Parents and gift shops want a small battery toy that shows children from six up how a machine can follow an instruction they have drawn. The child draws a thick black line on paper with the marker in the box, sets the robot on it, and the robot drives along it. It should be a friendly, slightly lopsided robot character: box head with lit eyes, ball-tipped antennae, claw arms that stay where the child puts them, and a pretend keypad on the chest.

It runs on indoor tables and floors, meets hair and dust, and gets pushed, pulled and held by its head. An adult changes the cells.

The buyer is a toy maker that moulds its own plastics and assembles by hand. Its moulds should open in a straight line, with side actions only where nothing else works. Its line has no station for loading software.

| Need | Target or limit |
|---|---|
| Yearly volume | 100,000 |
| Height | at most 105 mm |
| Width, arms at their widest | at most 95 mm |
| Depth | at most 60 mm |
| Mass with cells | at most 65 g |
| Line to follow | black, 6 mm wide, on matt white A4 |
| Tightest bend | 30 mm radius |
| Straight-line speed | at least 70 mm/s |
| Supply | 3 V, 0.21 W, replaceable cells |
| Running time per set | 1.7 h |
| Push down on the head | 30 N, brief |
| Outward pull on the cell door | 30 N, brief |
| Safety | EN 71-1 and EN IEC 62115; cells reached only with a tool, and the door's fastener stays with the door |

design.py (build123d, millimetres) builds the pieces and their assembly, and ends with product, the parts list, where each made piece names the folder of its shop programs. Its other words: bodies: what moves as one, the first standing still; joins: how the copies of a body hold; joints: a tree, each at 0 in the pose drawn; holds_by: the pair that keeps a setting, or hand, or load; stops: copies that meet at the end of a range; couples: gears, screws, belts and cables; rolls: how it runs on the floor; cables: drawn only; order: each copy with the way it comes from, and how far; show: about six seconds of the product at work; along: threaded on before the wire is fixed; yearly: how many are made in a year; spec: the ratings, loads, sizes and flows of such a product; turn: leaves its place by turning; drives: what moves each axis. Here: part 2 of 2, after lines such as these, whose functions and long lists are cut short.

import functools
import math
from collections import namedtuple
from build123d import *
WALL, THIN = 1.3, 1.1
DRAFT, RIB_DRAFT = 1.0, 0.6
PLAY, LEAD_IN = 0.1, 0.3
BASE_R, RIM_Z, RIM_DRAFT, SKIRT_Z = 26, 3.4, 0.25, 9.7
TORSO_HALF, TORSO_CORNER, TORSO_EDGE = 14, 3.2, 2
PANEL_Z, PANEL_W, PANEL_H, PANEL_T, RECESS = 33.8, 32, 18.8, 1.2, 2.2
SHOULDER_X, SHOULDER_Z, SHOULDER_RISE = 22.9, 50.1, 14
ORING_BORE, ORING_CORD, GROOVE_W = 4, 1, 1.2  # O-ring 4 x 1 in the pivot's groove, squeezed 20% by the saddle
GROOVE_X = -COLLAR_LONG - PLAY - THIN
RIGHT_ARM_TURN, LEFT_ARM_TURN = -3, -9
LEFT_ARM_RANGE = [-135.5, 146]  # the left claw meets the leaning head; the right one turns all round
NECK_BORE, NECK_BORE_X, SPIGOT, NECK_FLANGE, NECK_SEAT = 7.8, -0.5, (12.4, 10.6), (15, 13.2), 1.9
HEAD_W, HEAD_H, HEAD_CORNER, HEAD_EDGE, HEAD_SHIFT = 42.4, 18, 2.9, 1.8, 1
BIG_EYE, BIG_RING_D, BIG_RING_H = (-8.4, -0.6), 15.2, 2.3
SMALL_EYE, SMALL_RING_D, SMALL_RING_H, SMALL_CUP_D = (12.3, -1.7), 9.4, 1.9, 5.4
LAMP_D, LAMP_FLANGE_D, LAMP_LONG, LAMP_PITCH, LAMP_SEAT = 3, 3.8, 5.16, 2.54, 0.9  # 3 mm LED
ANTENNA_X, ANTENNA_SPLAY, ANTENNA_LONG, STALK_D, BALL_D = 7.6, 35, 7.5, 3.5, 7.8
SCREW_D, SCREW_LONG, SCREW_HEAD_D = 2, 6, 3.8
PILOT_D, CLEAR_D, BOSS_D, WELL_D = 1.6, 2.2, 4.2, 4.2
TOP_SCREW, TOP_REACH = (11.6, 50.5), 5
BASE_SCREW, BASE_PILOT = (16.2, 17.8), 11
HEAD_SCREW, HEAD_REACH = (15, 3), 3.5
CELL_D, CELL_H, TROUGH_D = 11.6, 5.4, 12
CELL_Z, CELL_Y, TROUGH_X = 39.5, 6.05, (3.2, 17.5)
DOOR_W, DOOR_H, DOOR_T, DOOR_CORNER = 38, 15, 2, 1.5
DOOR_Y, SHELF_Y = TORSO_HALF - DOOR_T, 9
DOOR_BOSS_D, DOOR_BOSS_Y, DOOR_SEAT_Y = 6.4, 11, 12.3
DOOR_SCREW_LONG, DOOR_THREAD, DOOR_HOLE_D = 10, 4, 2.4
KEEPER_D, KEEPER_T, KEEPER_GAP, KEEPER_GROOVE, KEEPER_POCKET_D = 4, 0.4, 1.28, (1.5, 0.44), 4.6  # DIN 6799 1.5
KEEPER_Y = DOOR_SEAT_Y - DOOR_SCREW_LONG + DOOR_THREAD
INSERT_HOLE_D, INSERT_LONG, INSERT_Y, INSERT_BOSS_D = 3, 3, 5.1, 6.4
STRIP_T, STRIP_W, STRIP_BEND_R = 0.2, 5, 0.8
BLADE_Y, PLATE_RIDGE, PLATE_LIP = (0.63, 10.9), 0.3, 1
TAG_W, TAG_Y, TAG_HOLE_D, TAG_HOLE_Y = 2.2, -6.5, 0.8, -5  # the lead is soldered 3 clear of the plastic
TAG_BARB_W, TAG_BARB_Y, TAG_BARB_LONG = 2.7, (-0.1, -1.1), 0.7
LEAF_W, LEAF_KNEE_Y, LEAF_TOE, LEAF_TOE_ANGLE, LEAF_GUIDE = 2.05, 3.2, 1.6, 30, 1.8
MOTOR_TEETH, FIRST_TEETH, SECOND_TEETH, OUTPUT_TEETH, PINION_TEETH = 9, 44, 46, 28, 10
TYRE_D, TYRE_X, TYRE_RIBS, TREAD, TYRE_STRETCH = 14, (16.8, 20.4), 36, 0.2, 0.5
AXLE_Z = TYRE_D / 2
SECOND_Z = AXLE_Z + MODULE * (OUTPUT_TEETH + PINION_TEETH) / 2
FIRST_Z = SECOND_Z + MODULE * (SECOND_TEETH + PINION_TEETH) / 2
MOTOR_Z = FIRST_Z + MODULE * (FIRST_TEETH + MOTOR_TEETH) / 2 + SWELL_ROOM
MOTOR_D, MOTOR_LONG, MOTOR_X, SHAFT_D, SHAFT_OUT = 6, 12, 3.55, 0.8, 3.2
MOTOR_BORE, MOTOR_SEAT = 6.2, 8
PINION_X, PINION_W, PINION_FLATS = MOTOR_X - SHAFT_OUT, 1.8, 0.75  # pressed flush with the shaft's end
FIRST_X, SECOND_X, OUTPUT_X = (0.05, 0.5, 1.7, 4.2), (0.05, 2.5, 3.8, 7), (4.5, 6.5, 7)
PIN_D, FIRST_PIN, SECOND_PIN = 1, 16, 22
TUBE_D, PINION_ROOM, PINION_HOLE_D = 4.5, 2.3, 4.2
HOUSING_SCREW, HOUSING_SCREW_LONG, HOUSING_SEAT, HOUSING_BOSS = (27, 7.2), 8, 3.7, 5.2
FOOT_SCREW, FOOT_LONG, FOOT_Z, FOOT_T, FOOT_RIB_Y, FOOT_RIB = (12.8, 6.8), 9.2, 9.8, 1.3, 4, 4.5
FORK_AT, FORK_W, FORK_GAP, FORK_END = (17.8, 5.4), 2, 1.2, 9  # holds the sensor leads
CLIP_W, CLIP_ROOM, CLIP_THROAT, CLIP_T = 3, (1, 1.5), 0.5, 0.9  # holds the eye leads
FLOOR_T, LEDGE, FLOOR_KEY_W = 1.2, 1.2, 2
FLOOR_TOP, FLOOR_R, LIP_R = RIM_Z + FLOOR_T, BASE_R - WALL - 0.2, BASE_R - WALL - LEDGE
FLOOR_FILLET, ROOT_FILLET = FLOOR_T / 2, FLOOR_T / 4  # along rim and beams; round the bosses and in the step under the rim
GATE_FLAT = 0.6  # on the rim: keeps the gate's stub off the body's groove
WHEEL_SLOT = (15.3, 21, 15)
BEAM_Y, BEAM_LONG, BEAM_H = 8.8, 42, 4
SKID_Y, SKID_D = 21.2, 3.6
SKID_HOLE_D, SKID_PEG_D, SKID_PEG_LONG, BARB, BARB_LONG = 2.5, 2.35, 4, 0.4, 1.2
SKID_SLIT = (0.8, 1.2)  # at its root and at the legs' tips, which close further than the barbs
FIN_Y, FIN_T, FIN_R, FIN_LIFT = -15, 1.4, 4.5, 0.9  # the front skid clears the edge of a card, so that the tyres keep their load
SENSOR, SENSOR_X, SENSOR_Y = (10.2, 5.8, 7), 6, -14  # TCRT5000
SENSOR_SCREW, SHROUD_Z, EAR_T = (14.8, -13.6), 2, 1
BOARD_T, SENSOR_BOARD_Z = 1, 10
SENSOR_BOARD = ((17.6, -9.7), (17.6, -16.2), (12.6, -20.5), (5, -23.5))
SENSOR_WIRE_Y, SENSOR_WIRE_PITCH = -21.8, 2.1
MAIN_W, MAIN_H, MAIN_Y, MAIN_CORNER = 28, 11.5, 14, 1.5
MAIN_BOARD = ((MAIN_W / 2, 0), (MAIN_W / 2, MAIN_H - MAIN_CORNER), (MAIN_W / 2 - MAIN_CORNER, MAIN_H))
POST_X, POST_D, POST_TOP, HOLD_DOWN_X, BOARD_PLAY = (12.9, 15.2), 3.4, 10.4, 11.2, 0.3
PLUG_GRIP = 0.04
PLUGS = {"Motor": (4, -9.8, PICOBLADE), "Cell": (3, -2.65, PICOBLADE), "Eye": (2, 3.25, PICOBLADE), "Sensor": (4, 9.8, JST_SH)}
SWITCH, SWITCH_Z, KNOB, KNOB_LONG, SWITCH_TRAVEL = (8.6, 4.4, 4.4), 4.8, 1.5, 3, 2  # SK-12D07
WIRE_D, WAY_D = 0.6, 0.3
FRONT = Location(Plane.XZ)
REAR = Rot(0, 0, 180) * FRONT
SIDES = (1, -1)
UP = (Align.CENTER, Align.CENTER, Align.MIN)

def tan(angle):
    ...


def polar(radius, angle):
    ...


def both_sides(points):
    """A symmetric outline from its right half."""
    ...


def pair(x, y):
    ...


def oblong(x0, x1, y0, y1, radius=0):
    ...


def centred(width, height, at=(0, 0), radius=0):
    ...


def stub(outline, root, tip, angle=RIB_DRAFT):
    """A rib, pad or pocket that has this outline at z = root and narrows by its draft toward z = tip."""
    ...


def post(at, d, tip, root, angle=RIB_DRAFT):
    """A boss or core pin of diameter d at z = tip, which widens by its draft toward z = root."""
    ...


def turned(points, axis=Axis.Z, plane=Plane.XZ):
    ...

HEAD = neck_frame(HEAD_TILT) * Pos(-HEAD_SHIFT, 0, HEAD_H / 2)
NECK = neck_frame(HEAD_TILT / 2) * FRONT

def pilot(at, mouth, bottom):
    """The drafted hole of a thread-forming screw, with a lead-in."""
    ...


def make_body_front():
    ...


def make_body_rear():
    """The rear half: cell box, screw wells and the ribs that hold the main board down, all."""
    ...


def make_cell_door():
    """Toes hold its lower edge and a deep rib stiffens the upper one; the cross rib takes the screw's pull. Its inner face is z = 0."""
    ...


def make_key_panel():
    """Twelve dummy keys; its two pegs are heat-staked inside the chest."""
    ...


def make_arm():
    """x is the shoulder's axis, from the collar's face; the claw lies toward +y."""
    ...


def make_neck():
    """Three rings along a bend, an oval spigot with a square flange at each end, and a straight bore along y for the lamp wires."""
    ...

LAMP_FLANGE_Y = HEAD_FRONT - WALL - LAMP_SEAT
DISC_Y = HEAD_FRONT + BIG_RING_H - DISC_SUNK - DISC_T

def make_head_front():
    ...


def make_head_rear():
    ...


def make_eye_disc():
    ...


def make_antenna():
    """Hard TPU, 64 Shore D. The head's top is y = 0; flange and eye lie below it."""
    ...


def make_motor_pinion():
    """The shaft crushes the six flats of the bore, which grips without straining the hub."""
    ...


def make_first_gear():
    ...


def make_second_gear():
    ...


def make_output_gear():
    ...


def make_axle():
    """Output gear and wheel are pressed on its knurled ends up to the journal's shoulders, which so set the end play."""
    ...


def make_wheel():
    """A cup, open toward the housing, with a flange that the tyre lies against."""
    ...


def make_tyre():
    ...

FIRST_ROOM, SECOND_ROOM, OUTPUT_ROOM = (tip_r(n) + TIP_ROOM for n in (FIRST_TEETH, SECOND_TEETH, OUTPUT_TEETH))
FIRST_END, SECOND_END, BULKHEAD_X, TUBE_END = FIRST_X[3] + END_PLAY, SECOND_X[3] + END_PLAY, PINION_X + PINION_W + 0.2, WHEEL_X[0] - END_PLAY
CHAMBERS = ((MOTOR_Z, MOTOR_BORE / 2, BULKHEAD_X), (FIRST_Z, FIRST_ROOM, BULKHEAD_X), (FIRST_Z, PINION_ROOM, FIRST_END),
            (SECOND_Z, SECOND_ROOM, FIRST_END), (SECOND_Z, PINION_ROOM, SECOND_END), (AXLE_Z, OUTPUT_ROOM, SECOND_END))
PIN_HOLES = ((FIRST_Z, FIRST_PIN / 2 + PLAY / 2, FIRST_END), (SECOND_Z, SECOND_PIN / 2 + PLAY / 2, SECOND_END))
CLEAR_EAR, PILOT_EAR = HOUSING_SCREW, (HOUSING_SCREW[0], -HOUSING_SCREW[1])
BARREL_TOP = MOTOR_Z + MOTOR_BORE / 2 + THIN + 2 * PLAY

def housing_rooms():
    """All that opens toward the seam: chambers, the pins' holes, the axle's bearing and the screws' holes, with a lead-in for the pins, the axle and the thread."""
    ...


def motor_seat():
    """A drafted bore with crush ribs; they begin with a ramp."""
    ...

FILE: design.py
def housing_foot():
    """A slotted shelf that grows out of the chambers' wall, webbed to the axle's tube and ribbed."""
    top, end = FOOT_Z + FOOT_T, TUBE_END - 0.2
    with BuildPart() as rib:
        with BuildSketch(Plane.XZ):
            Polygon((top - 0.5, FIRST_END), (top + FOOT_RIB, FIRST_END), (top + 0.5, end - 0.5), (top - 0.5, end - 0.5), align=None)
        extrude(amount=FOOT_LONG, dir=(0, -1, 0))
        add(stub(centred(2 * MOTOR_Z, WALL, (0, -FOOT_RIB_Y)), FIRST_END, end, 0.5), mode=Mode.INTERSECT)
    with BuildPart() as foot:
        add(stub(oblong(FOOT_Z - PLAY, top + PLAY, -FOOT_LONG, WALL / 2), 0, end, 0.5))
        add([stub(oblong(AXLE_Z, SECOND_Z, -WALL / 2 - PLAY, WALL / 2 + PLAY), SECOND_END, SECOND_PIN / 2, 0.5), rib.part])
        add(stub(oblong(AXLE_Z, top - 0.5, -WALL / 2 + PLAY, WALL / 2 - PLAY), SECOND_END, end, 0.5))
        with BuildSketch(Plane.YZ.offset(FOOT_Z - 1)):
            with Locations((-FOOT_SCREW[1], FOOT_SCREW[0] + FOOT_LONG / 2)):
                SlotCenterToCenter(FOOT_LONG, CLEAR_D, rotation=90)
        extrude(amount=FOOT_T + 2, mode=Mode.SUBTRACT)
    return foot.part


def wire_clip():
    """Half of the clip on the housing's top: the leads snap through the throat between the two halves."""
    high, wide = BARREL_TOP + CLIP_ROOM[0], CLIP_ROOM[1] / 2
    with BuildPart() as clip:
        with BuildSketch(Plane.XZ):
            Polygon((BARREL_TOP - 0.6, wide), (high, wide), (high, CLIP_THROAT / 2), (high + CLIP_T / 2, CLIP_THROAT / 2), (high + CLIP_T, wide),
                    (high + CLIP_T - PLAY, wide + CLIP_T), (BARREL_TOP - 0.6, wide + CLIP_T), align=None)
        extrude(amount=CLIP_W / 2, both=True)
    return clip.part


def make_housing_half():
    """One side of the gearbox; the other is the same piece, turned round. The seam is z = 0, x the height above the paper.
    All shafts and gears go in along z, and the two pins dowel the halves together. The axle turns at 110 to 170 rpm in a greased bore."""
    with BuildSketch() as flange:
        with Locations((HOUSING_SCREW[0], 0)):
            SlotCenterToCenter(2 * HOUSING_SCREW[1], BOSS_D - 0.4, rotation=90)
    with BuildPart() as housing:
        add([post((height, 0), 2 * (r + THIN), depth + THIN, 0) for height, r, depth in CHAMBERS[1:]])
        add([post((height, 0), PIN_D + 2 * THIN, depth + THIN, mouth) for height, depth, mouth in PIN_HOLES])
        add([post((MOTOR_Z, 0), MOTOR_BORE + 2 * THIN, MOTOR_X + MOTOR_SEAT, 0, DRAFT), post((AXLE_Z, 0), TUBE_D, TUBE_END, SECOND_END)])
        add([stub(flange.sketch, 0, BULKHEAD_X, DRAFT), post(CLEAR_EAR, BOSS_D, HOUSING_SEAT, 0, DRAFT), post(PILOT_EAR, BOSS_D, HOUSING_BOSS, 0, DRAFT)])
        add([housing_foot(), wire_clip()])
        for way in SIDES:
            add(stub(centred(WALL, FORK_W, (FORK_AT[0] + way * (FORK_GAP + WALL - PLAY) / 2, FORK_AT[1])), BULKHEAD_X, FORK_END))
        add([housing_rooms(), motor_seat()], mode=Mode.SUBTRACT)
    return housing.part


# ---------------------------------------------------------------- floor

SHROUD = (2 * SENSOR_X + SENSOR[0] + 2.4, SENSOR[1] + 2.4)
EAR_Z = SENSOR_BOARD_Z - EAR_T
FOOT_SCREWS = [(-FOOT_SCREW[0], -FOOT_SCREW[1]), FOOT_SCREW]
SWITCH_Y = MAIN_Y + SWITCH[1] / 2


def rooted(boss):
    """A boss or post that stands on the floor, with a fillet round its root."""
    with BuildPart() as stand:
        add([boss, stub(centred(4 * FLOOR_R, 4 * FLOOR_R), FLOOR_TOP, RIM_Z, 0)])
        fillet(stand.faces().filter_by(Plane.XY).sort_by(Axis.Z)[1].inner_wires()[0].edges(), ROOT_FILLET)
        split(bisect_by=Plane.XY.offset(FLOOR_TOP))
    return stand.part


def make_floor():
    inner, top = FLOOR_R - LEDGE, FLOOR_TOP + FLOOR_T
    with BuildPart() as floor:
        with BuildSketch(Plane.XZ) as profile:
            Polygon((0, RIM_Z), (inner - 0.1, RIM_Z), (inner, FLOOR_TOP), (FLOOR_R, FLOOR_TOP), (FLOOR_R - 0.05, top),
                    (inner - THIN, top), (inner - THIN - 0.1, FLOOR_TOP), (0, FLOOR_TOP), align=None)
            fillet(profile.vertices().sort_by_distance((inner, FLOOR_TOP))[0], ROOT_FILLET)
        revolve()
        add([stub(centred(BEAM_LONG, THIN, (0, side * BEAM_Y)), FLOOR_TOP, FLOOR_TOP + BEAM_H) for side in SIDES])
        tray = floor.edges().filter_by(lambda edge: math.hypot((edge @ 0.5).X, (edge @ 0.5).Y) < inner - 2 * PLAY)
        roots = tray.filter_by_position(Axis.Z, FLOOR_TOP - PLAY, top - PLAY)
        beam_ends = tray.filter_by(GeomType.LINE).filter_by_position(Axis.Z, top - PLAY, top + PLAY)
        fillet([*roots, *beam_ends], FLOOR_FILLET)
        split(bisect_by=Plane.YZ.offset(FLOOR_R - GATE_FLAT), keep=Keep.BOTTOM)
        for places, height in ((FOOT_SCREWS, FOOT_Z), (pair(*SENSOR_SCREW), EAR_Z)):
            add([rooted(post(at, BOSS_D, height, FLOOR_TOP)) for at in places])
            add([pilot(at, height, FLOOR_TOP - 0.2) for at in places], mode=Mode.SUBTRACT)
        for side in SIDES:
            middle = MAIN_Y - BOARD_T / 2
            add(rooted(stub(oblong(side * POST_X[0], side * POST_X[1], middle - POST_D / 2, middle + POST_D / 2), FLOOR_TOP, POST_TOP)))
            add(stub(centred(MAIN_W + BOARD_PLAY, BOARD_T + BOARD_PLAY / 2, (0, middle)), FLOOR_TOP, POST_TOP + 1, -RIB_DRAFT), mode=Mode.SUBTRACT)
        add(rooted(post((0, SKID_Y), SKID_HOLE_D + 1.8, RIM_Z + SKID_PEG_LONG - 0.15, FLOOR_TOP)))
        add(post((0, SKID_Y), SKID_HOLE_D, RIM_Z, POST_TOP, 0), mode=Mode.SUBTRACT)
        with BuildSketch():
            for side in SIDES:
                add(oblong(side * WHEEL_SLOT[0], side * WHEEL_SLOT[1], -WHEEL_SLOT[2] / 2, WHEEL_SLOT[2] / 2, 0.5))
                add(centred(FLOOR_KEY_W + 0.2, 2 * LEDGE - 0.2, (0, side * FLOOR_R)))
            add(centred(2 * (SECOND_END + THIN + PLAY), 2 * OUTPUT_ROOM + 1.7, radius=0.3))
            add(centred(SHROUD[0] + 0.2, SHROUD[1] + 0.2, (0, SENSOR_Y), 0.8))
            add(centred(KNOB + SWITCH_TRAVEL + 1, KNOB + 0.8, (0, SWITCH_Y), 0.4))
        extrude(amount=top, dir=(0, 0, 1), mode=Mode.SUBTRACT)
    return floor.part


def make_skid():
    """A round nose on a slit peg that snaps through the floor; the barbs are curved like the hole that they pass. The floor's underside is z = 0."""
    r, peg, top = SKID_D / 2, SKID_PEG_D / 2, SKID_PEG_LONG + BARB_LONG
    with BuildPart() as skid:
        with BuildSketch(Plane.XZ):
            with BuildLine():
                nose = CenterArc((0, r - RIM_Z), r, -90, 90)
                Polyline(nose @ 1, (r, 0), (peg, 0), (peg, SKID_PEG_LONG), (peg + BARB, SKID_PEG_LONG), (peg - 0.25, top), (0, top), nose @ 0)
            make_face()
        revolve()
        with BuildSketch(Plane.XZ):
            Polygon(*both_sides([(SKID_SLIT[0] / 2, 0), (SKID_SLIT[1] / 2, top)]), align=None)
        extrude(amount=r, both=True, mode=Mode.SUBTRACT)
        with BuildSketch(Plane.XY.offset(SKID_PEG_LONG)):
            Circle(r)
            SlotOverall(2 * (peg + BARB), SKID_HOLE_D, mode=Mode.SUBTRACT)
        extrude(amount=BARB_LONG, mode=Mode.SUBTRACT)
        with GridLocations(0, SKID_D / 2 + SKID_PEG_D - 0.4, 1, 2):
            Box(SKID_D, SKID_D / 2, top, align=UP, mode=Mode.SUBTRACT)
    return skid.part


def make_shroud():
    """Two black wells that keep daylight and each other's light off the sensors; the fin between them is the front skid, curved like a ski."""
    middle = (0, FIN_Y - SENSOR_Y, FIN_LIFT + FIN_R)
    with BuildPart() as ski:
        with BuildSketch(Plane(middle)) as fin:
            Rectangle(FIN_T, FIN_R, align=(Align.CENTER, Align.MIN))
            fillet(fin.vertices().group_by(Axis.Y)[-1], FIN_T / 2 - 0.05)
        revolve(axis=Axis(middle, (-1, 0, 0)), revolution_arc=180)
        split(bisect_by=Plane.XY.offset(SHROUD_Z), keep=Keep.BOTTOM)
    with BuildPart() as shroud:
        add(stub(centred(*SHROUD, radius=0.8), SENSOR_BOARD_Z, SHROUD_Z, 0.5))
        with BuildSketch(Plane((0, SENSOR_SCREW[1] - SENSOR_Y, EAR_Z))):
            SlotCenterToCenter(2 * SENSOR_SCREW[0], BOSS_D + 0.4)
            with GridLocations(2 * SENSOR_SCREW[0], 0, 2, 1):
                Circle(CLEAR_D / 2, mode=Mode.SUBTRACT)
        extrude(amount=EAR_T)
        add(ski.part)
        add([stub(centred(SENSOR[0] + 0.35, SENSOR[1] + 0.35, at, 0.2), SENSOR_BOARD_Z, SHROUD_Z, 0.5) for at in pair(SENSOR_X, 0)], mode=Mode.SUBTRACT)
    return shroud.part


def make_sensor_board():
    with BuildPart() as board:
        with BuildSketch():
            Polygon(*both_sides(SENSOR_BOARD[::-1]), align=None)
            with Locations(*pair(*SENSOR_SCREW)):
                Circle(CLEAR_D / 2, mode=Mode.SUBTRACT)
        extrude(amount=BOARD_T)
    return board.part


def make_main_board():
    """Stands on its edge y = 0; the switch is on top, toward the rear, and the sockets are underneath."""
    with BuildPart() as board:
        with BuildSketch():
            Polygon(*both_sides(MAIN_BOARD), align=None)
        extrude(amount=BOARD_T)
    return board.part


# ---------------------------------------------------------------- cell contacts

def tag_edge():
    """One edge of a contact's tag from its tip to the blade, as (along, across): two barbs, each ramped toward the tip."""
    barbs = [point for y in TAG_BARB_Y[::-1] for point in ((y - TAG_BARB_LONG, TAG_W / 2), (y - PLAY, TAG_BARB_W / 2), (y, TAG_BARB_W / 2), (y, TAG_W / 2))]
    return [(TAG_Y, TAG_W / 2 - LEAD_IN), (TAG_Y + LEAD_IN, TAG_W / 2), *barbs, (BLADE_Y[0], TAG_W / 2)]


def contact(line):
    """A blade along this middle line in the XZ plane, on a straight barbed tag that is pushed through the trough's floor until the blade's shoulders seat."""
    with BuildPart() as blade:
        with BuildSketch(Plane.XZ):
            with BuildLine() as middle:
                FilletPolyline(Vector(0, TAG_Y), *line, radius=STRIP_BEND_R + STRIP_T / 2)
            trace(middle.line, line_width=STRIP_T)
        extrude(amount=STRIP_W / 2, both=True)
        with BuildSketch(Plane.YZ):
            Polygon(*[(across, along) for along, across in tag_edge()][::-1], (0.1, TAG_Y - 1), (STRIP_W, TAG_Y - 1), (STRIP_W, BLADE_Y[0]), align=None)
            mirror(about=Plane.YZ)
            with Locations((0, TAG_HOLE_Y)):
                Circle(TAG_HOLE_D / 2)
        extrude(amount=STRIP_T, both=True, mode=Mode.SUBTRACT)
    return blade.part


PLATE_X, LEAF_X = TROUGH_X[0] + STRIP_T / 2, TROUGH_X[1] - STRIP_T / 2
CELL_X = TROUGH_X[0] + STRIP_T + PLATE_RIDGE


def plate_line():
    """A low ridge that meets the middle of the cell, and a lip that leans back over the wall and leads the cell in."""
    lip = Vector(0, SHELF_Y + 0.4)
    return [Vector(0, BLADE_Y[0] + 1.5), Vector(PLATE_RIDGE, CELL_Y), lip, lip + polar(PLATE_LIP, 125)]


def leaf_line():
    """A hairpin: up the trough's end wall, over, and down to the cell's cap. Both legs give, and its slope leads the cells in."""
    r, gap = STRIP_BEND_R + STRIP_T / 2, LEAF_X - CELL_X - 2 * CELL_H - STRIP_T / 2
    slope, toe = math.atan((gap - LEAF_W) / (BLADE_Y[1] - LEAF_KNEE_Y)), math.radians(LEAF_TOE_ANGLE)
    knee = Vector(-gap - r * (math.cos((toe - slope) / 2) / math.cos((toe + slope) / 2) - 1), LEAF_KNEE_Y)
    return [Vector(0, BLADE_Y[1]), Vector(-LEAF_W, BLADE_Y[1]), knee, knee + polar(LEAF_TOE, LEAF_TOE_ANGLE - 90)]


def make_minus_spring():
    return contact(leaf_line())


def make_plus_plate():
    return contact(plate_line())


# ---------------------------------------------------------------- bought parts

def pan_screw(shank, head_d, head_h):
    """shank: its profile from the tip up to the head."""
    with BuildPart() as screw:
        add(turned([*shank, (head_d / 2, 0), (head_d / 2, head_h * 0.55), (head_d / 3, head_h), (0, head_h)]))
        with Locations((0, 0, head_h)):
            Box(2, 0.45, 1.6, mode=Mode.SUBTRACT)
            Box(0.45, 2, 1.6, mode=Mode.SUBTRACT)
    return screw.part


def make_screw(long=SCREW_LONG):
    return pan_screw([(0, -long), (0.2, -long), (SCREW_D / 2, 1.6 - long), (SCREW_D / 2, 0)], SCREW_HEAD_D, 1.66)


def make_door_screw():
    tip, r, groove = -DOOR_SCREW_LONG, SCREW_D / 2, KEEPER_GROOVE[0] / 2
    low, high = tip + DOOR_THREAD, tip + DOOR_THREAD + KEEPER_GROOVE[1]
    return pan_screw([(0, tip), (r - LEAD_IN, tip), (r, tip + LEAD_IN), (r, low), (groove, low), (groove, high), (r, high), (r, 0)], 4, 1.6)


def make_insert():
    """The knurl's crests, which sink into the melted boss, are left off"""
    return turned([(SCREW_D / 2, 0), (SCREW_D / 2, -INSERT_LONG), (INSERT_HOLE_D / 2, -INSERT_LONG), (INSERT_HOLE_D / 2, 0)])


def make_keeper():
    with BuildPart() as keeper:
        with BuildSketch():
            Circle(KEEPER_D / 2)
            Circle(KEEPER_GROOVE[0] / 2, mode=Mode.SUBTRACT)
            Rectangle(KEEPER_D, KEEPER_GAP, align=(Align.MIN, Align.CENTER), mode=Mode.SUBTRACT)
        extrude(amount=KEEPER_T)
    return keeper.part


def make_friction_ring():
    with BuildPart() as ring:
        Torus((ORING_BORE + ORING_CORD) / 2, ORING_CORD / 2)
    return ring.part


def make_pin(long):
    with BuildPart() as pin:
        Cylinder(PIN_D / 2, long, align=UP)
        chamfer(pin.edges().filter_by(GeomType.CIRCLE), 0.1)
    return pin.part


def make_cell():
    """The plus can's flat bottom is z = 0."""
    r = CELL_D / 2
    return turned([(0, 0), (r - 0.3, 0), (r, 0.3), (r, CELL_H - 0.9), (r - 0.6, CELL_H - 0.4), (r - 1.2, CELL_H - 0.4), (r - 1.4, CELL_H), (0, CELL_H)])


def make_motor():
    """Its front face is z = 0, and the can lies toward +z."""
    with BuildPart() as motor:
        Cylinder(MOTOR_D / 2, MOTOR_LONG, align=UP)
        chamfer(motor.edges().filter_by(GeomType.CIRCLE), 0.2)
        Cylinder(SHAFT_D / 2 + 0.02, MOTOR_LONG - 2, align=UP, mode=Mode.SUBTRACT)
    return motor.part


def make_motor_shaft():
    with BuildPart() as shaft:
        with Locations((0, 0, -SHAFT_OUT)):
            Cylinder(SHAFT_D / 2, SHAFT_OUT + MOTOR_LONG - 2.05, align=UP)
    return shaft.part


def make_lamp():
    with BuildPart() as lamp:
        Cylinder(LAMP_D / 2, LAMP_LONG, align=UP)
        fillet(lamp.faces().sort_by(Axis.Z)[-1].edges(), LAMP_D / 2 - 0.05)
        Cylinder(LAMP_FLANGE_D / 2, 1, align=UP)
        with GridLocations(LAMP_PITCH, 0, 2, 1):
            Box(0.5, 0.5, 4, align=(Align.CENTER, Align.CENTER, Align.MAX))
    return lamp.part


def make_sensor():
    """Emitter and phototransistor side by side, looking along +z from the board."""
    with BuildPart() as sensor:
        Box(*SENSOR[:2], SENSOR[2] - 1.5, align=UP)
        with GridLocations(4, 0, 2, 1):
            Cylinder(1.45, SENSOR[2], align=UP)
        fillet(sensor.edges().group_by(Axis.Z)[-1], 1.3)
        Box(0.7, SENSOR[1] - 1, SENSOR[2], align=UP)
    return sensor.part


def socket_width(ways, series):
    return (ways - 1) * series.pitch + 3


def make_socket(name):
    """Its mouth is z = 0; the key is a groove in the wall away from the board."""
    ways, x, series = PLUGS[name]
    down = (Align.CENTER, Align.CENTER, Align.MAX)
    with BuildPart() as socket:
        Box(socket_width(ways, series), series.high, series.deep, align=down)
        Box(socket_width(ways, series) - 2 * series.wall, series.high - 1, 3, align=down, mode=Mode.SUBTRACT)
        with Locations((0, -series.high / 2, 0)):
            Box(1.6, 1.2, 3, align=down, mode=Mode.SUBTRACT)
    return socket.part


def make_plug(name):
    ways, x, series = PLUGS[name]
    with BuildPart() as plug:
        with Locations((0, 0, -3)):
            Box(socket_width(ways, series) - 2 * series.wall + PLUG_GRIP, series.high - 1 + PLUG_GRIP, 3 + series.out, align=UP)
        with Locations((0, -series.high / 2 + 0.4, -3)):
            Box(1.5, 0.6, 3 + series.out, align=UP)
    return plug.part


def make_switch():
    with BuildPart() as case:
        Box(*SWITCH, align=UP)
        Box(KNOB + SWITCH_TRAVEL, KNOB + PLAY, 1, align=UP, mode=Mode.SUBTRACT)
        with Locations((0, 0, 0.4)):
            Box(SWITCH[0] - 1, SWITCH[1] - 1, 1.7, align=UP, mode=Mode.SUBTRACT)
    return case.part


def make_switch_slider():
    with BuildPart() as slider:
        with Locations((0, 0, -KNOB_LONG)):
            Box(KNOB, KNOB, KNOB_LONG + 1, align=UP)
        with Locations((0, 0, 0.45)):
            Box(SWITCH[0] - SWITCH_TRAVEL - 1.4, SWITCH[1] - 1.1, 1.6, align=UP)
    return slider.part


# ---------------------------------------------------------------- places

def shaft(side, height, x=0):
    """On a drive shaft: z points outward, x up."""
    return Location(Plane((side * x, 0, height), x_dir=(0, 0, 1), z_dir=(side, 0, 0)))


def shoulder_axis(side):
    return Vector(side, 0, tan(SHOULDER_RISE)).normalized()


def arm_place(side, turn):
    return Location(Plane((side * SHOULDER_X, 0, SHOULDER_Z), x_dir=shoulder_axis(side), z_dir=(0, -1, 0))) * Rot(turn, 0, 0)


def rear_screws(at, reach):
    return [REAR * Pos(*spot, WALL - reach) for spot in pair(*at)]


def socket_place(plug):
    ways, x, series = PLUGS[plug]
    return Pos(x, MAIN_Y - BOARD_T - series.high / 2, MAIN_TOP - series.set_back)


MAIN_TOP = FLOOR_TOP + MAIN_H
LAMPS = [HEAD * FRONT * Pos(*at, LAMP_FLANGE_Y - 1) * Rot(0, 0, 90) for at in (BIG_EYE, SMALL_EYE)]

if __name__ == "__main__":
    arm, ring, antenna, lamp, screw, cell = make_arm(), make_friction_ring(), make_antenna(), make_lamp(), make_screw(), make_cell()
    housing, housing_screw, motor, motor_shaft, pinion = make_housing_half(), make_screw(HOUSING_SCREW_LONG), make_motor(), make_motor_shaft(), make_motor_pinion()
    first, second, output = make_first_gear(), make_second_gear(), make_output_gear()
    axle, wheel, tyre, sensor, plate, spring = make_axle(), make_wheel(), make_tyre(), make_sensor(), make_plus_plate(), make_minus_spring()
    assembly = Compound(children=[
        FRONT * make_body_front(),  # Body front-1
        REAR * make_body_rear(),  # Body rear-1
        FRONT * Pos(0, PANEL_Z, TORSO_HALF - RECESS) * make_key_panel(),  # Key panel-1
        arm_place(1, RIGHT_ARM_TURN) * arm,  # Arm-1
        arm_place(-1, LEFT_ARM_TURN) * arm,  # Arm-2
        *[arm_place(s, 0) * Pos(GROOVE_X - GROOVE_W / 2, 0, 0) * Rot(0, 90, 0) * ring for s in SIDES],  # Friction ring
        NECK * make_neck(),  # Neck-1
        HEAD * FRONT * make_head_front(),  # Head front-1
        HEAD * REAR * make_head_rear(),  # Head rear-1
        HEAD * FRONT * Pos(*BIG_EYE, DISC_Y) * make_eye_disc(),  # Eye disc-1
        *[place * lamp for place in LAMPS],  # Eye lamp
        *[HEAD * half * Pos(ANTENNA_X, HEAD_H / 2, 0) * antenna for half in (FRONT, REAR)],  # Antenna
        *[HEAD * place * screw for place in rear_screws(HEAD_SCREW, HEAD_REACH)],  # Screw
        *[place * screw for place in rear_screws(TOP_SCREW, TOP_REACH) + rear_screws(BASE_SCREW, 0)],  # Screw
        REAR * Pos(0, CELL_Z, DOOR_Y) * make_cell_door(),  # Cell door-1
        REAR * Pos(0, CELL_Z, DOOR_SEAT_Y) * make_door_screw(),  # Door screw-1
        REAR * Pos(0, CELL_Z, KEEPER_Y) * make_keeper(),  # Keeper washer-1
        REAR * Pos(0, CELL_Z, INSERT_Y) * make_insert(),  # Door insert-1
        *[REAR * Pos(-s * PLATE_X, CELL_Z, 0) * Rot(0, 0, 90 + 90 * s) * plate for s in SIDES],  # Plus plate
        *[REAR * Pos(-s * LEAF_X, CELL_Z, 0) * Rot(0, 0, 90 + 90 * s) * spring for s in SIDES],  # Minus spring
        *[Pos(0, CELL_Y, 0) * shaft(s, CELL_Z, CELL_X + k * CELL_H) * cell for s in SIDES for k in range(2)],  # Cell
        Location() * make_floor(),  # Floor-1
        Pos(0, SKID_Y, RIM_Z) * make_skid(),  # Skid-1
        *[shaft(s, 0) * housing for s in SIDES],  # Housing half
        *[shaft(s, 0) * Pos(*CLEAR_EAR, HOUSING_SEAT) * housing_screw for s in SIDES],  # Housing screw
        *[Pos(*at, FOOT_Z + FOOT_T) * screw for at in FOOT_SCREWS],  # Screw
        *[shaft(s, MOTOR_Z, MOTOR_X) * motor for s in SIDES],  # Motor

        *[shaft(s, MOTOR_Z, MOTOR_X) * motor_shaft for s in SIDES],  # Motor shaft
        *[shaft(s, MOTOR_Z, PINION_X) * pinion for s in SIDES],  # Motor pinion
        shaft(1, FIRST_Z, -FIRST_PIN / 2) * make_pin(FIRST_PIN),  # First pin-1
        shaft(1, SECOND_Z, -SECOND_PIN / 2) * make_pin(SECOND_PIN),  # Second pin-1
        *[shaft(s, FIRST_Z) * first for s in SIDES],  # First gear
        *[shaft(s, SECOND_Z) * second for s in SIDES],  # Second gear
        *[shaft(s, AXLE_Z) * output for s in SIDES],  # Output gear
        *[shaft(s, AXLE_Z, OUTPUT_X[0]) * axle for s in SIDES],  # Axle
        *[shaft(s, AXLE_Z) * wheel for s in SIDES],  # Wheel
        *[shaft(s, AXLE_Z, TYRE_X[0]) * tyre for s in SIDES],  # Tyre
        Pos(0, SENSOR_Y, 0) * make_shroud(),  # Shroud-1
        Pos(0, 0, SENSOR_BOARD_Z) * make_sensor_board(),  # Sensor board-1
        *[Pos(*at, SENSOR_BOARD_Z) * Rot(180, 0, 0) * sensor for at in pair(SENSOR_X, SENSOR_Y)],  # Line sensor
        *[Pos(*at, SENSOR_BOARD_Z + BOARD_T) * screw for at in pair(*SENSOR_SCREW)],  # Screw
        REAR * Pos(0, FLOOR_TOP, MAIN_Y - BOARD_T) * make_main_board(),  # Main board-1
        socket_place("Motor") * make_socket("Motor"),  # Chassis socket-1
        socket_place("Motor") * make_plug("Motor"),  # Chassis plug-1
        socket_place("Sensor") * make_socket("Sensor"),  # Sensor socket-1
        socket_place("Sensor") * make_plug("Sensor"),  # Sensor plug-1
        socket_place("Cell") * make_socket("Cell"),  # Cell socket-1
        socket_place("Cell") * make_plug("Cell"),  # Cell plug-1
        socket_place("Eye") * make_socket("Eye"),  # Eye socket-1
        socket_place("Eye") * make_plug("Eye"),  # Eye plug-1
        Pos(0, SWITCH_Y, SWITCH_Z) * make_switch(),  # Switch-1
        Pos(-SWITCH_TRAVEL / 2, SWITCH_Y, SWITCH_Z) * make_switch_slider(),  # Switch slider-1
    ])


# ---------------------------------------------------------------- wiring

def wire(colour, *points):
    """A lead through these points; it passes each on the way from the one before to the one after."""
    spots = [Vector(p) for p in points]
    legs = [(b - a).normalized() for a, b in zip(spots, spots[1:])]
    ways = [legs[0], *[(a + b).normalized() for a, b in zip(legs, legs[1:])], legs[-1]]
    return {"d": WIRE_D, "finish": f"{colour} plastic", "through": [["frame", [round(v, 2) for v in p], [round(v, 3) for v in w]] for p, w in zip(spots, ways)]}


def way_x(plug, pin):
    ways, middle, series = PLUGS[plug]
    return middle - (pin - (ways + 1) / 2) * series.pitch


def from_plug(plug, pin):
    """Straight out of the plug."""
    x, mouth, out = way_x(plug, pin), socket_place(plug).position, PLUGS[plug][2].out
    return [(x, mouth.Y - 0.2, mouth.Z + out), (x, mouth.Y - 0.3, mouth.Z + out + 1)]


def way_metal(plug, pin):
    """A socket's angled pin and the plug's crimped terminal on it, from the board's pad to the lead, as one bare wire"""
    x, mouth, lead = way_x(plug, pin), socket_place(plug).position, from_plug(plug, pin)[0]
    row = mouth.Z - PLUGS[plug][2].pins
    return {**wire("tin", (x, MAIN_Y - BOARD_T, row), (x, mouth.Y + 0.5, row), (x, lead[1], row + 1), lead), "d": WAY_D, "finish": "brass"}


def motor_lead(colour, pin, side, rise):
    """Behind the housing and round the motor's end."""
    x, z, end = way_x("Motor", pin), MOTOR_Z + rise, MOTOR_X + MOTOR_LONG
    behind = [(x + 2.5, 9.8, 22 + rise / 2), (0, 9.3, 23 + rise / 2), (9, 9, 24 + rise)] if side > 0 else [(x - 0.5, 9.8, 22)]
    return wire(colour, *from_plug("Motor", pin), *behind, (side * end, 7, z - 2), (side * (end + 5), 4, z), (side * (end + 4), 0.6, z), (side * (end + 1.5), 0, z), (side * end, 0, z))


def sensor_lead(colour, pin):
    """Under the right motor, through the housing's fork, and down between the trimmers."""
    x, pad, top = way_x("Sensor", pin), (2.5 - pin) * SENSOR_WIRE_PITCH, SENSOR_BOARD_Z + BOARD_T
    lane, z = FIRST_END + THIN + WIRE_D * (2.2 if pin < 3 else 1), FORK_AT[0] + WIRE_D / 2 * (-1) ** pin
    fork = [(lane, -FORK_AT[1] + way * FORK_W, z) for way in (1, 0, -1)]
    return wire(colour, *from_plug("Sensor", pin), (x - 0.3, 9, 20.3), ((x + lane) / 2, 5, z + 1.6), (lane + 0.5, 0.5, z), *fork, ((lane + pad) / 2, -12.5, z - 1),
                (pad, -18, 15.4), (pad, SENSOR_WIRE_Y + 0.6, 14), (pad, SENSOR_WIRE_Y, top + 1), (pad, SENSOR_WIRE_Y, top))


def lamp_leg(lamp, side, depth):
    return (LAMPS[lamp] * Pos(side * LAMP_PITCH / 2, 0, -depth)).position


def eye_lead(colour, pin, side):
    """Over the housing, through its clip, and up the neck."""
    x, off, lane = way_x("Eye", pin), side * 0.8, side * WIRE_D * 0.6
    clip = [(lane, way * CLIP_W * 0.6, BARREL_TOP + CLIP_ROOM[0] / 2) for way in SIDES]
    bore = [(NECK * Pos(off + NECK_BORE_X, y)).position for y in (-8, 0, 7.5)]
    turn = (HEAD * Pos(0.5, -1.5, SMALL_EYE[1] + side * LAMP_PITCH / 2 - 0.6)).position
    return wire(colour, *from_plug("Eye", pin), (x - 0.5, 10.6, 23), (1.5 + lane, 10.2, 27.6), (lane, 7.5, 30.3), *clip, (lane, -6, 35), (off, -8.5, 40), (off, -5, 45.5),
                *bore, turn, lamp_leg(1, side, 1.5) + Vector(-4, 1.5, -1), lamp_leg(1, side, 2))


def to_tag(x, way):
    """Into the hole in a contact's tag, from that side."""
    return [(x + way * 1.5, TAG_HOLE_Y, CELL_Z), (x + way * STRIP_T / 2, TAG_HOLE_Y, CELL_Z)]


def cell_lead(colour, pin, lane, *tag):
    """A service loop behind the left motor, which lets the back be held 30 off while the plug goes in; then forward in the channel between the troughs."""
    x, off = way_x("Cell", pin), (pin - 2) * 0.7
    loop = [(x - 1, 10.7, 22.5), (-9, 10.5 - off, 25.2), (-17, 10.5 - off, 25.4), (-19, 10.5 - off, 27.2), (-17, 10.5 - off, 29), (-7, 10.5 - off, 29.4)]
    return wire(colour, *from_plug("Cell", pin), *loop, (lane - 2, 8.5 - off, 30.8), (lane, 5.5, 33.2), (lane, 2, 35.9), (lane, -2.5, 36.3), *tag)


RATIO = FIRST_TEETH / MOTOR_TEETH * SECOND_TEETH / PINION_TEETH * OUTPUT_TEETH / PINION_TEETH
MOTOR_RPM, MOTOR_RATED, MOTOR_STALL, GEAR_EFFICIENCY = 7000, 0.04e-3, 0.11e-3, 0.65  # at 25 mA on fresh cells, and stalled; N m
HANDS = (("right", 1, 1), ("left", -1, 2))
BLUE, LIME, BLACK, WHITE = "#1398dc plastic", "#b4c81e plastic", "#1c1c1e plastic", "#eeeeea plastic"
MOTOR_NAME = "coreless DC motor 6 x 12, 3 V 0.08 W, 12000 rpm, with leads, clockwise with red on plus"
SWITCH_NAME = "slide switch SK-12D07, right-angle, 0.3 A 30 V"
CONNECTORS = [(f"{name} socket-1", f"{name} plug-1") for name in ("Chassis", "Sensor", "Cell", "Eye")]
BACK, ABOVE, BELOW, LEFT = [0, 1, 0], [0, 0, 1], [0, 0, -1], [-1, 0, 0]


def made(name, material, finish, **more):
    return {name: {"folder": name.lower().replace(" ", "_"), "material": material, "finish": finish, **more}}


def put(copies, way, travel):
    return {"put": copies.split(", "), "from": list(way), "travel": travel}


def first_put(copy):
    return {"put": [copy]}


product = {
    "name": "Drawbot line-following toy robot",
    "yearly": 100000,
    "pieces": {
        **made("Body front", "ABS", BLUE), **made("Body rear", "ABS", BLUE), **made("Cell door", "ABS", BLUE), **made("Floor", "ABS", BLUE),
        **made("Head front", "ABS", BLUE), **made("Head rear", "ABS", BLUE), **made("Neck", "ABS", BLUE),
        **made("Key panel", "ABS", LIME, set=True), **made("Eye disc", "ABS", LIME),
        **made("Arm", "PA6", BLACK), **made("Antenna", "TPU", BLACK),
        **made("Housing half", "ABS", BLACK), **made("Shroud", "ABS", BLACK),
        **made("Motor pinion", "acetal (POM)", WHITE), **made("First gear", "PA6", WHITE),
        **made("Second gear", "acetal (POM)", WHITE), **made("Output gear", "PA6", WHITE),
        **made("Wheel", "ABS", BLACK), **made("Tyre", "rubber NR", "black rubber"), **made("Skid", "acetal (POM)", BLACK),
        **made("Axle", "cold-heading steel 23MnB4, hardened and tempered", "nickel"),
        **made("Plus plate", "phosphor bronze", "nickel"), **made("Minus spring", "spring steel", "nickel", flexible=True),
        **made("Main board", "FR4", "#c8a85a plastic"), **made("Sensor board", "FR4", "green plastic"),
        "Screw": {"bought": "TAPPING 2x6"},
        "Housing screw": {"bought": "TAPPING 2x8"},
        "Door screw": {"bought": "captive pan head screw M2 x 10, cross recess, grooved for a retaining washer", "material": "steel", "finish": "zinc steel", "grams": 0.25,
                       "threads": [{"male": True, "d": SCREW_D, "pitch": 0.4, "from": [0, 0, DOOR_THREAD - DOOR_SCREW_LONG], "to": [0, 0, -DOOR_SCREW_LONG]}]},
        "Door insert": {"bought": "INSERT M2x3"},
        "Keeper washer": {"bought": "DIN6799 1.5"},
        "Friction ring": {"bought": "ORING 4x1"},
        "First pin": {"bought": "ISO2338 1x16"},
        "Second pin": {"bought": "ISO2338 1x22"},
        "Cell": {"bought": "LR44 alkaline button cell 1.5 V 120 mAh", "material": "steel", "finish": "nickel", "grams": 1.9},
        "Motor": {"bought": MOTOR_NAME, "material": "steel", "finish": "nickel", "grams": 1.4},
        "Motor shaft": {"bought": MOTOR_NAME, "material": "steel", "finish": "steel", "grams": 0.05},
        "Eye lamp": {"bought": "LED 3", "finish": "#5a1414 plastic"},
        "Line sensor": {"bought": "reflective infrared sensor TCRT5000", "material": "PC", "finish": BLACK, "grams": 0.35},
        "Switch": {"bought": SWITCH_NAME, "material": "steel", "finish": "nickel", "grams": 0.35},
        "Switch slider": {"bought": SWITCH_NAME, "material": "acetal (POM)", "finish": BLACK, "grams": 0.05},
        # Brass pins in the sockets and crimped terminals in the plugs carry the current; the pieces are their housings
        **{f"{name} {part}": {"bought": f"PicoBlade {kind}, {ways}-way, 1 A", "material": "PA6", "finish": WHITE, "grams": round(grams * (ways + 2), 2)}
           for name, ways in (("Chassis", PLUGS["Motor"][0]), ("Cell", PLUGS["Cell"][0]), ("Eye", PLUGS["Eye"][0]))
           for part, kind, grams in (("socket", "header 53048", 0.02), ("plug", "plug 51021", 0.012))},
        "Sensor socket": {"bought": "JST SH header SM04B-SRSS-TB, 4-way, 1 A", "material": "PA6", "finish": WHITE, "grams": 0.09},
        "Sensor plug": {"bought": "JST SH plug SHR-04V-S, 4-way, 1 A", "material": "PA6", "finish": WHITE, "grams": 0.05},
    },
    "bodies": {
        "frame": ["Body front-1"],
        **{name: copies for hand, side, n in HANDS for name, copies in (
            (f"{hand} arm", [f"Arm-{n}"]),
            (f"{hand} wheel", [f"Wheel-{n}", f"Tyre-{n}", f"Axle-{n}", f"Output gear-{n}"]),
            (f"{hand} second gear", [f"Second gear-{n}"]),
            (f"{hand} first gear", [f"First gear-{n}"]),
            (f"{hand} rotor", [f"Motor shaft-{n}", f"Motor pinion-{n}"]))},
        "slider": ["Switch slider-1"],
    },
    "joins": [
        ["Key panel-1", "Body front-1", "stake"], ["Eye disc-1", "Head front-1", "glue"], ["Skid-1", "Floor-1", "snap"],
        ["Door insert-1", "Body rear-1", "press"],  # pressed in hot, so that the plastic flows into its knurl
        ["Switch-1", "Main board-1", "solder"], *[[socket, "Main board-1", "solder"] for socket, plug in CONNECTORS],
        *[[plug, socket, "press"] for socket, plug in CONNECTORS],  # friction locks, unplugged by hand
        *[join for n in (1, 2) for join in (
            [f"Eye lamp-{n}", "Head front-1", "glue"], [f"Line sensor-{n}", "Sensor board-1", "solder"],
            [f"Plus plate-{n}", "Body rear-1", "press"], [f"Minus spring-{n}", "Body rear-1", "press"], [f"Motor-{n}", f"Housing half-{n}", "press"],
            [f"Motor pinion-{n}", f"Motor shaft-{n}", "press"], [f"Output gear-{n}", f"Axle-{n}", "press"], [f"Wheel-{n}", f"Axle-{n}", "press"],
            [f"Tyre-{n}", f"Wheel-{n}", "press"])],  # stretched on
    ],
    "joints": [
        *[{"name": f"{hand} {name}", "type": "hinge", "on": "frame", "moves": f"{hand} {name}", "at": [side * x, 0, z], "axis": [1, 0, 0]}
          for hand, side, n in HANDS
          for name, x, z in (("wheel", sum(TYRE_X) / 2, AXLE_Z), ("second gear", SECOND_X[2], SECOND_Z), ("first gear", FIRST_X[2], FIRST_Z), ("rotor", MOTOR_X, MOTOR_Z))],
        *[{"name": f"{hand} shoulder", "type": "hinge", "on": "frame", "moves": f"{hand} arm", "at": [side * SHOULDER_X, 0, SHOULDER_Z],
           "axis": list(shoulder_axis(side)), "holds_by": [f"Friction ring-{n}", f"Arm-{n}"], **({"range": LEFT_ARM_RANGE} if side < 0 else {})} for hand, side, n in HANDS],
        {"name": "switch", "type": "slide", "on": "frame", "moves": "slider", "at": [-SWITCH_TRAVEL / 2, SWITCH_Y, SWITCH_Z], "axis": [1, 0, 0],
         "range": [0, SWITCH_TRAVEL], "holds_by": ["Switch slider-1", "Switch-1"]},  # off to on
    ],
    "stops": [*[{"joint": "switch", "at": at, "between": ["Switch slider-1", "Switch-1"]} for at in (0, SWITCH_TRAVEL)],
              *[{"joint": "left shoulder", "at": at, "between": ["Arm-2", head]} for at, head in zip(LEFT_ARM_RANGE, ("Head rear-1", "Head front-1"))]],
    "couples": [
        {"follows": f"{hand} {fast}", "drive": f"{hand} {slow}", "ratio": -ratio, "between": [f"{small}-{n}", f"{large}-{n}"]}
        for hand, side, n in HANDS for fast, slow, ratio, small, large in (
            ("second gear", "wheel", OUTPUT_TEETH / PINION_TEETH, "Second gear", "Output gear"),
            ("first gear", "second gear", SECOND_TEETH / PINION_TEETH, "First gear", "Second gear"),
            ("rotor", "first gear", FIRST_TEETH / MOTOR_TEETH, "Motor pinion", "First gear"))],
    "drives": [{"joint": f"{hand} wheel", "by": [f"Motor-{n}", f"Motor shaft-{n}"], "rated": round(MOTOR_RATED * RATIO * GEAR_EFFICIENCY, 4),
                "peak": round(MOTOR_STALL * RATIO * GEAR_EFFICIENCY, 4), "speed": round(MOTOR_RPM * 6 / RATIO), "brake": False} for hand, side, n in HANDS],
    "rolls": {"along": [0, -1, 0], "wheels": [[f"{hand} wheel", f"Tyre-{n}"] for hand, side, n in HANDS]},
    # Supply: one rail from two pairs of LR44 in parallel: 3 V open, 2.3 V at the 70 mA of running, 140 mA with both motors stalled, spent at 1.8 V.
    #   Each pair's plus comes by the 3-way plug (pin 1 right, pin 2 left; pin 3 minus) to a Schottky diode of its own, D1 or D2,
    #   so that a pair put in backward or a flat one takes no charge. Then come the resettable fuse F1, 150 mA, and the slide switch, the only stop.
    #   When the toy is pushed along, the 1 W Zener D3 holds the rail to 4.3 V, and the tyres skid.
    # Motors: 25 mA each, 60 mA stalled, on the 4-way PicoBlade plug at the left (pins 1, 2 right; 3, 4 left; 1 and 4 are plus).
    #   To drive forward, the right one turns anticlockwise, seen on its shaft's end, and has black on plus; the left one turns clockwise and has red on plus.
    #   Each hangs between the rail and a half bridge of 3 A: the low switch runs it, the high one shorts it and so stops the wheel within about 1 mm.
    # Line sensors: 5 mA an emitter; 4-way JST SH plug at the right, pins 1 (right signal), 2 (minus), 3 (plus), 4 (left signal). A comparator on the sensor board
    #   sets each signal high on white. Its threshold is trimmed to half of that sensor's white, and follows the emitter's current as the cells run down.
    # Eye lamps: two in parallel, 7 mA in all through R3; 2-way plug, up through the neck. Wires 32 AWG, 0.5 A; plugs 1 A.
    "cables": [
        motor_lead("black", 1, 1, -0.7), motor_lead("red", 2, 1, 0.7), motor_lead("black", 3, -1, 0.7), motor_lead("red", 4, -1, -0.7),
        *[sensor_lead(colour, pin) for pin, colour in enumerate(("yellow", "black", "red", "yellow"), 1)],
        cell_lead("red", 1, 0.8, (1, TAG_HOLE_Y + 0.3, CELL_Z - 1.5), *to_tag(PLATE_X, -1)), cell_lead("red", 2, 0, (-0.6, TAG_HOLE_Y + 0.3, CELL_Z - 1.5), *to_tag(-PLATE_X, 1)),
        cell_lead("black", 3, -0.8, (-4, TAG_HOLE_Y, CELL_Z - 3.2), (-11, TAG_HOLE_Y, CELL_Z - 1.5), *to_tag(-LEAF_X, 1)),
        wire("black", *to_tag(LEAF_X, -1)[::-1], (10, -6.5, CELL_Z + 2), (0, -6.2, CELL_Z + 2.4), (-10, -6.5, CELL_Z + 2), *to_tag(-LEAF_X, 1)),
        eye_lead("red", 1, 1), eye_lead("black", 2, -1),
        *[way_metal(plug, pin + 1) for plug, (ways, x, series) in PLUGS.items() for pin in range(ways)],
        *[wire(colour, lamp_leg(1, side, 3.5), (lamp_leg(0, side, 6) + lamp_leg(1, side, 6)) / 2, lamp_leg(0, side, 3.5)) for colour, side in (("red", 1), ("black", -1))],
    ],
    "order": [
        *[step for hand, side, n in HANDS for step in (
            {"group": f"{hand} motor", "steps": [{"put": [f"Motor-{n}", f"Motor shaft-{n}"]}, put(f"Motor pinion-{n}", [-side, 0, 0], 5)]},
            {"group": f"{hand} axle", "steps": [first_put(f"Axle-{n}"), put(f"Output gear-{n}", [-side, 0, 0], 5)]},
            {"group": f"{hand} housing", "steps": [
                first_put(f"Housing half-{n}"), put(f"@{hand} axle", [-side, 0, 0], 24), put(f"Wheel-{n}", [side, 0, 0], 8), put(f"Tyre-{n}", [side, 0, 0], 6)]})],
        # The right half lies open side up: the pins are stood in it and the gears dropped on them
        {"group": "drive", "steps": [
            first_put("@right housing"), put("First pin-1, Second pin-1", LEFT, 15),
            *[put(gear, LEFT, 22) for gear in ("Second gear-1", "First gear-1", "First gear-2", "Second gear-2", "@left housing")],
            *[put(part, [side, 0, 0], 20) for hand, side, n in HANDS for part in (f"Housing screw-{n}", f"@{hand} motor")]]},
        {"group": "sensors", "steps": [first_put("Sensor board-1"), put("Line sensor-1, Line sensor-2", BELOW, 10)]},
        {"group": "main board", "steps": [first_put("Main board-1"), put(", ".join(socket for socket, plug in CONNECTORS), [0, -1, 0], 8), put("Switch-1, Switch slider-1", BACK, 8)]},
        # The bare chassis is run on a test line, and its two trimmers are set there
        {"group": "chassis", "steps": [
            first_put("Floor-1"), put("Skid-1", BELOW, 8), put("Shroud-1", ABOVE, 15), put("@sensors", ABOVE, 15), put("Screw-9, Screw-10", ABOVE, 10),
            put("@drive", ABOVE, 15), put("Screw-7, Screw-8", ABOVE, 30), put("@main board", ABOVE, 35), put("Chassis plug-1, Sensor plug-1", ABOVE, 20)]},
        {"group": "head", "steps": [
            first_put("Head front-1"), put("Eye disc-1", [0, -1, 0], 8), put("Eye lamp-1, Eye lamp-2", BACK, 20), put("Antenna-1, Antenna-2, Neck-1", BACK, 15),
            put("Head rear-1", BACK, 20), put("Screw-1, Screw-2", BACK, 25)]},
        {"group": "back", "steps": [first_put("Body rear-1"), put("Door insert-1", [0, -1, 0], 14), put("Plus plate-1, Plus plate-2, Minus spring-1, Minus spring-2", BACK, 22)]},
        *[{"group": f"{hand} arm", "steps": [first_put(f"Arm-{n}"), put(f"Friction ring-{n}", -shoulder_axis(side), 5)]} for hand, side, n in HANDS],
        {"group": "door", "steps": [first_put("Cell door-1"), put("Door screw-1", BACK, 14), put("Keeper washer-1", [1, 0, 0], 22)]},
        first_put("Body front-1"), put("Key panel-1", [0, -1, 0], 15), put("@chassis", BACK, 40), put("@head", BACK, 25),
        put("@right arm", BACK, 15), put("@left arm", BACK, 15),
        {"put": ["Eye plug-1", "Cell plug-1"], "path": [[0, 0, 4], [0, 30, 0]]}, put("@back", BACK, 40), put("Screw-3, Screw-4, Screw-5, Screw-6", BACK, 35),
        *[put(f"Cell-{n}", BACK, 20) for n in (1, 2, 3, 4)],
        # The door is hooked in and swung shut with its screw drawn back; then the screw is driven home
        {"put": ["@door"], "turn": {"at": [0, TORSO_HALF, CELL_Z - DOOR_H / 2], "axis": [1, 0, 0], "angle": -30}, "path": [[0, 20, 0]]},
    ],
    "show": [
        {"move": {"right shoulder": 70, "left shoulder": 135}, "seconds": 1},
        {"move": {"switch": SWITCH_TRAVEL}, "seconds": 0.3},
        {"light": True, "seconds": 0.2},
        {"move": {"roll": 290}, "seconds": 3.6, "steady": True},
        {"move": {"right shoulder": 0, "left shoulder": 0}, "seconds": 1},
    ],
    "spec": {"size": [None, None, 92], "grams": 52.5, "volts": 3, "watts": 0.21, "run_hours": 1.7,
             "loads": [{"on": "Head front-1", "newtons": 30, "way": BELOW}, {"on": "Cell door-1", "newtons": 30, "way": BACK}]},
}
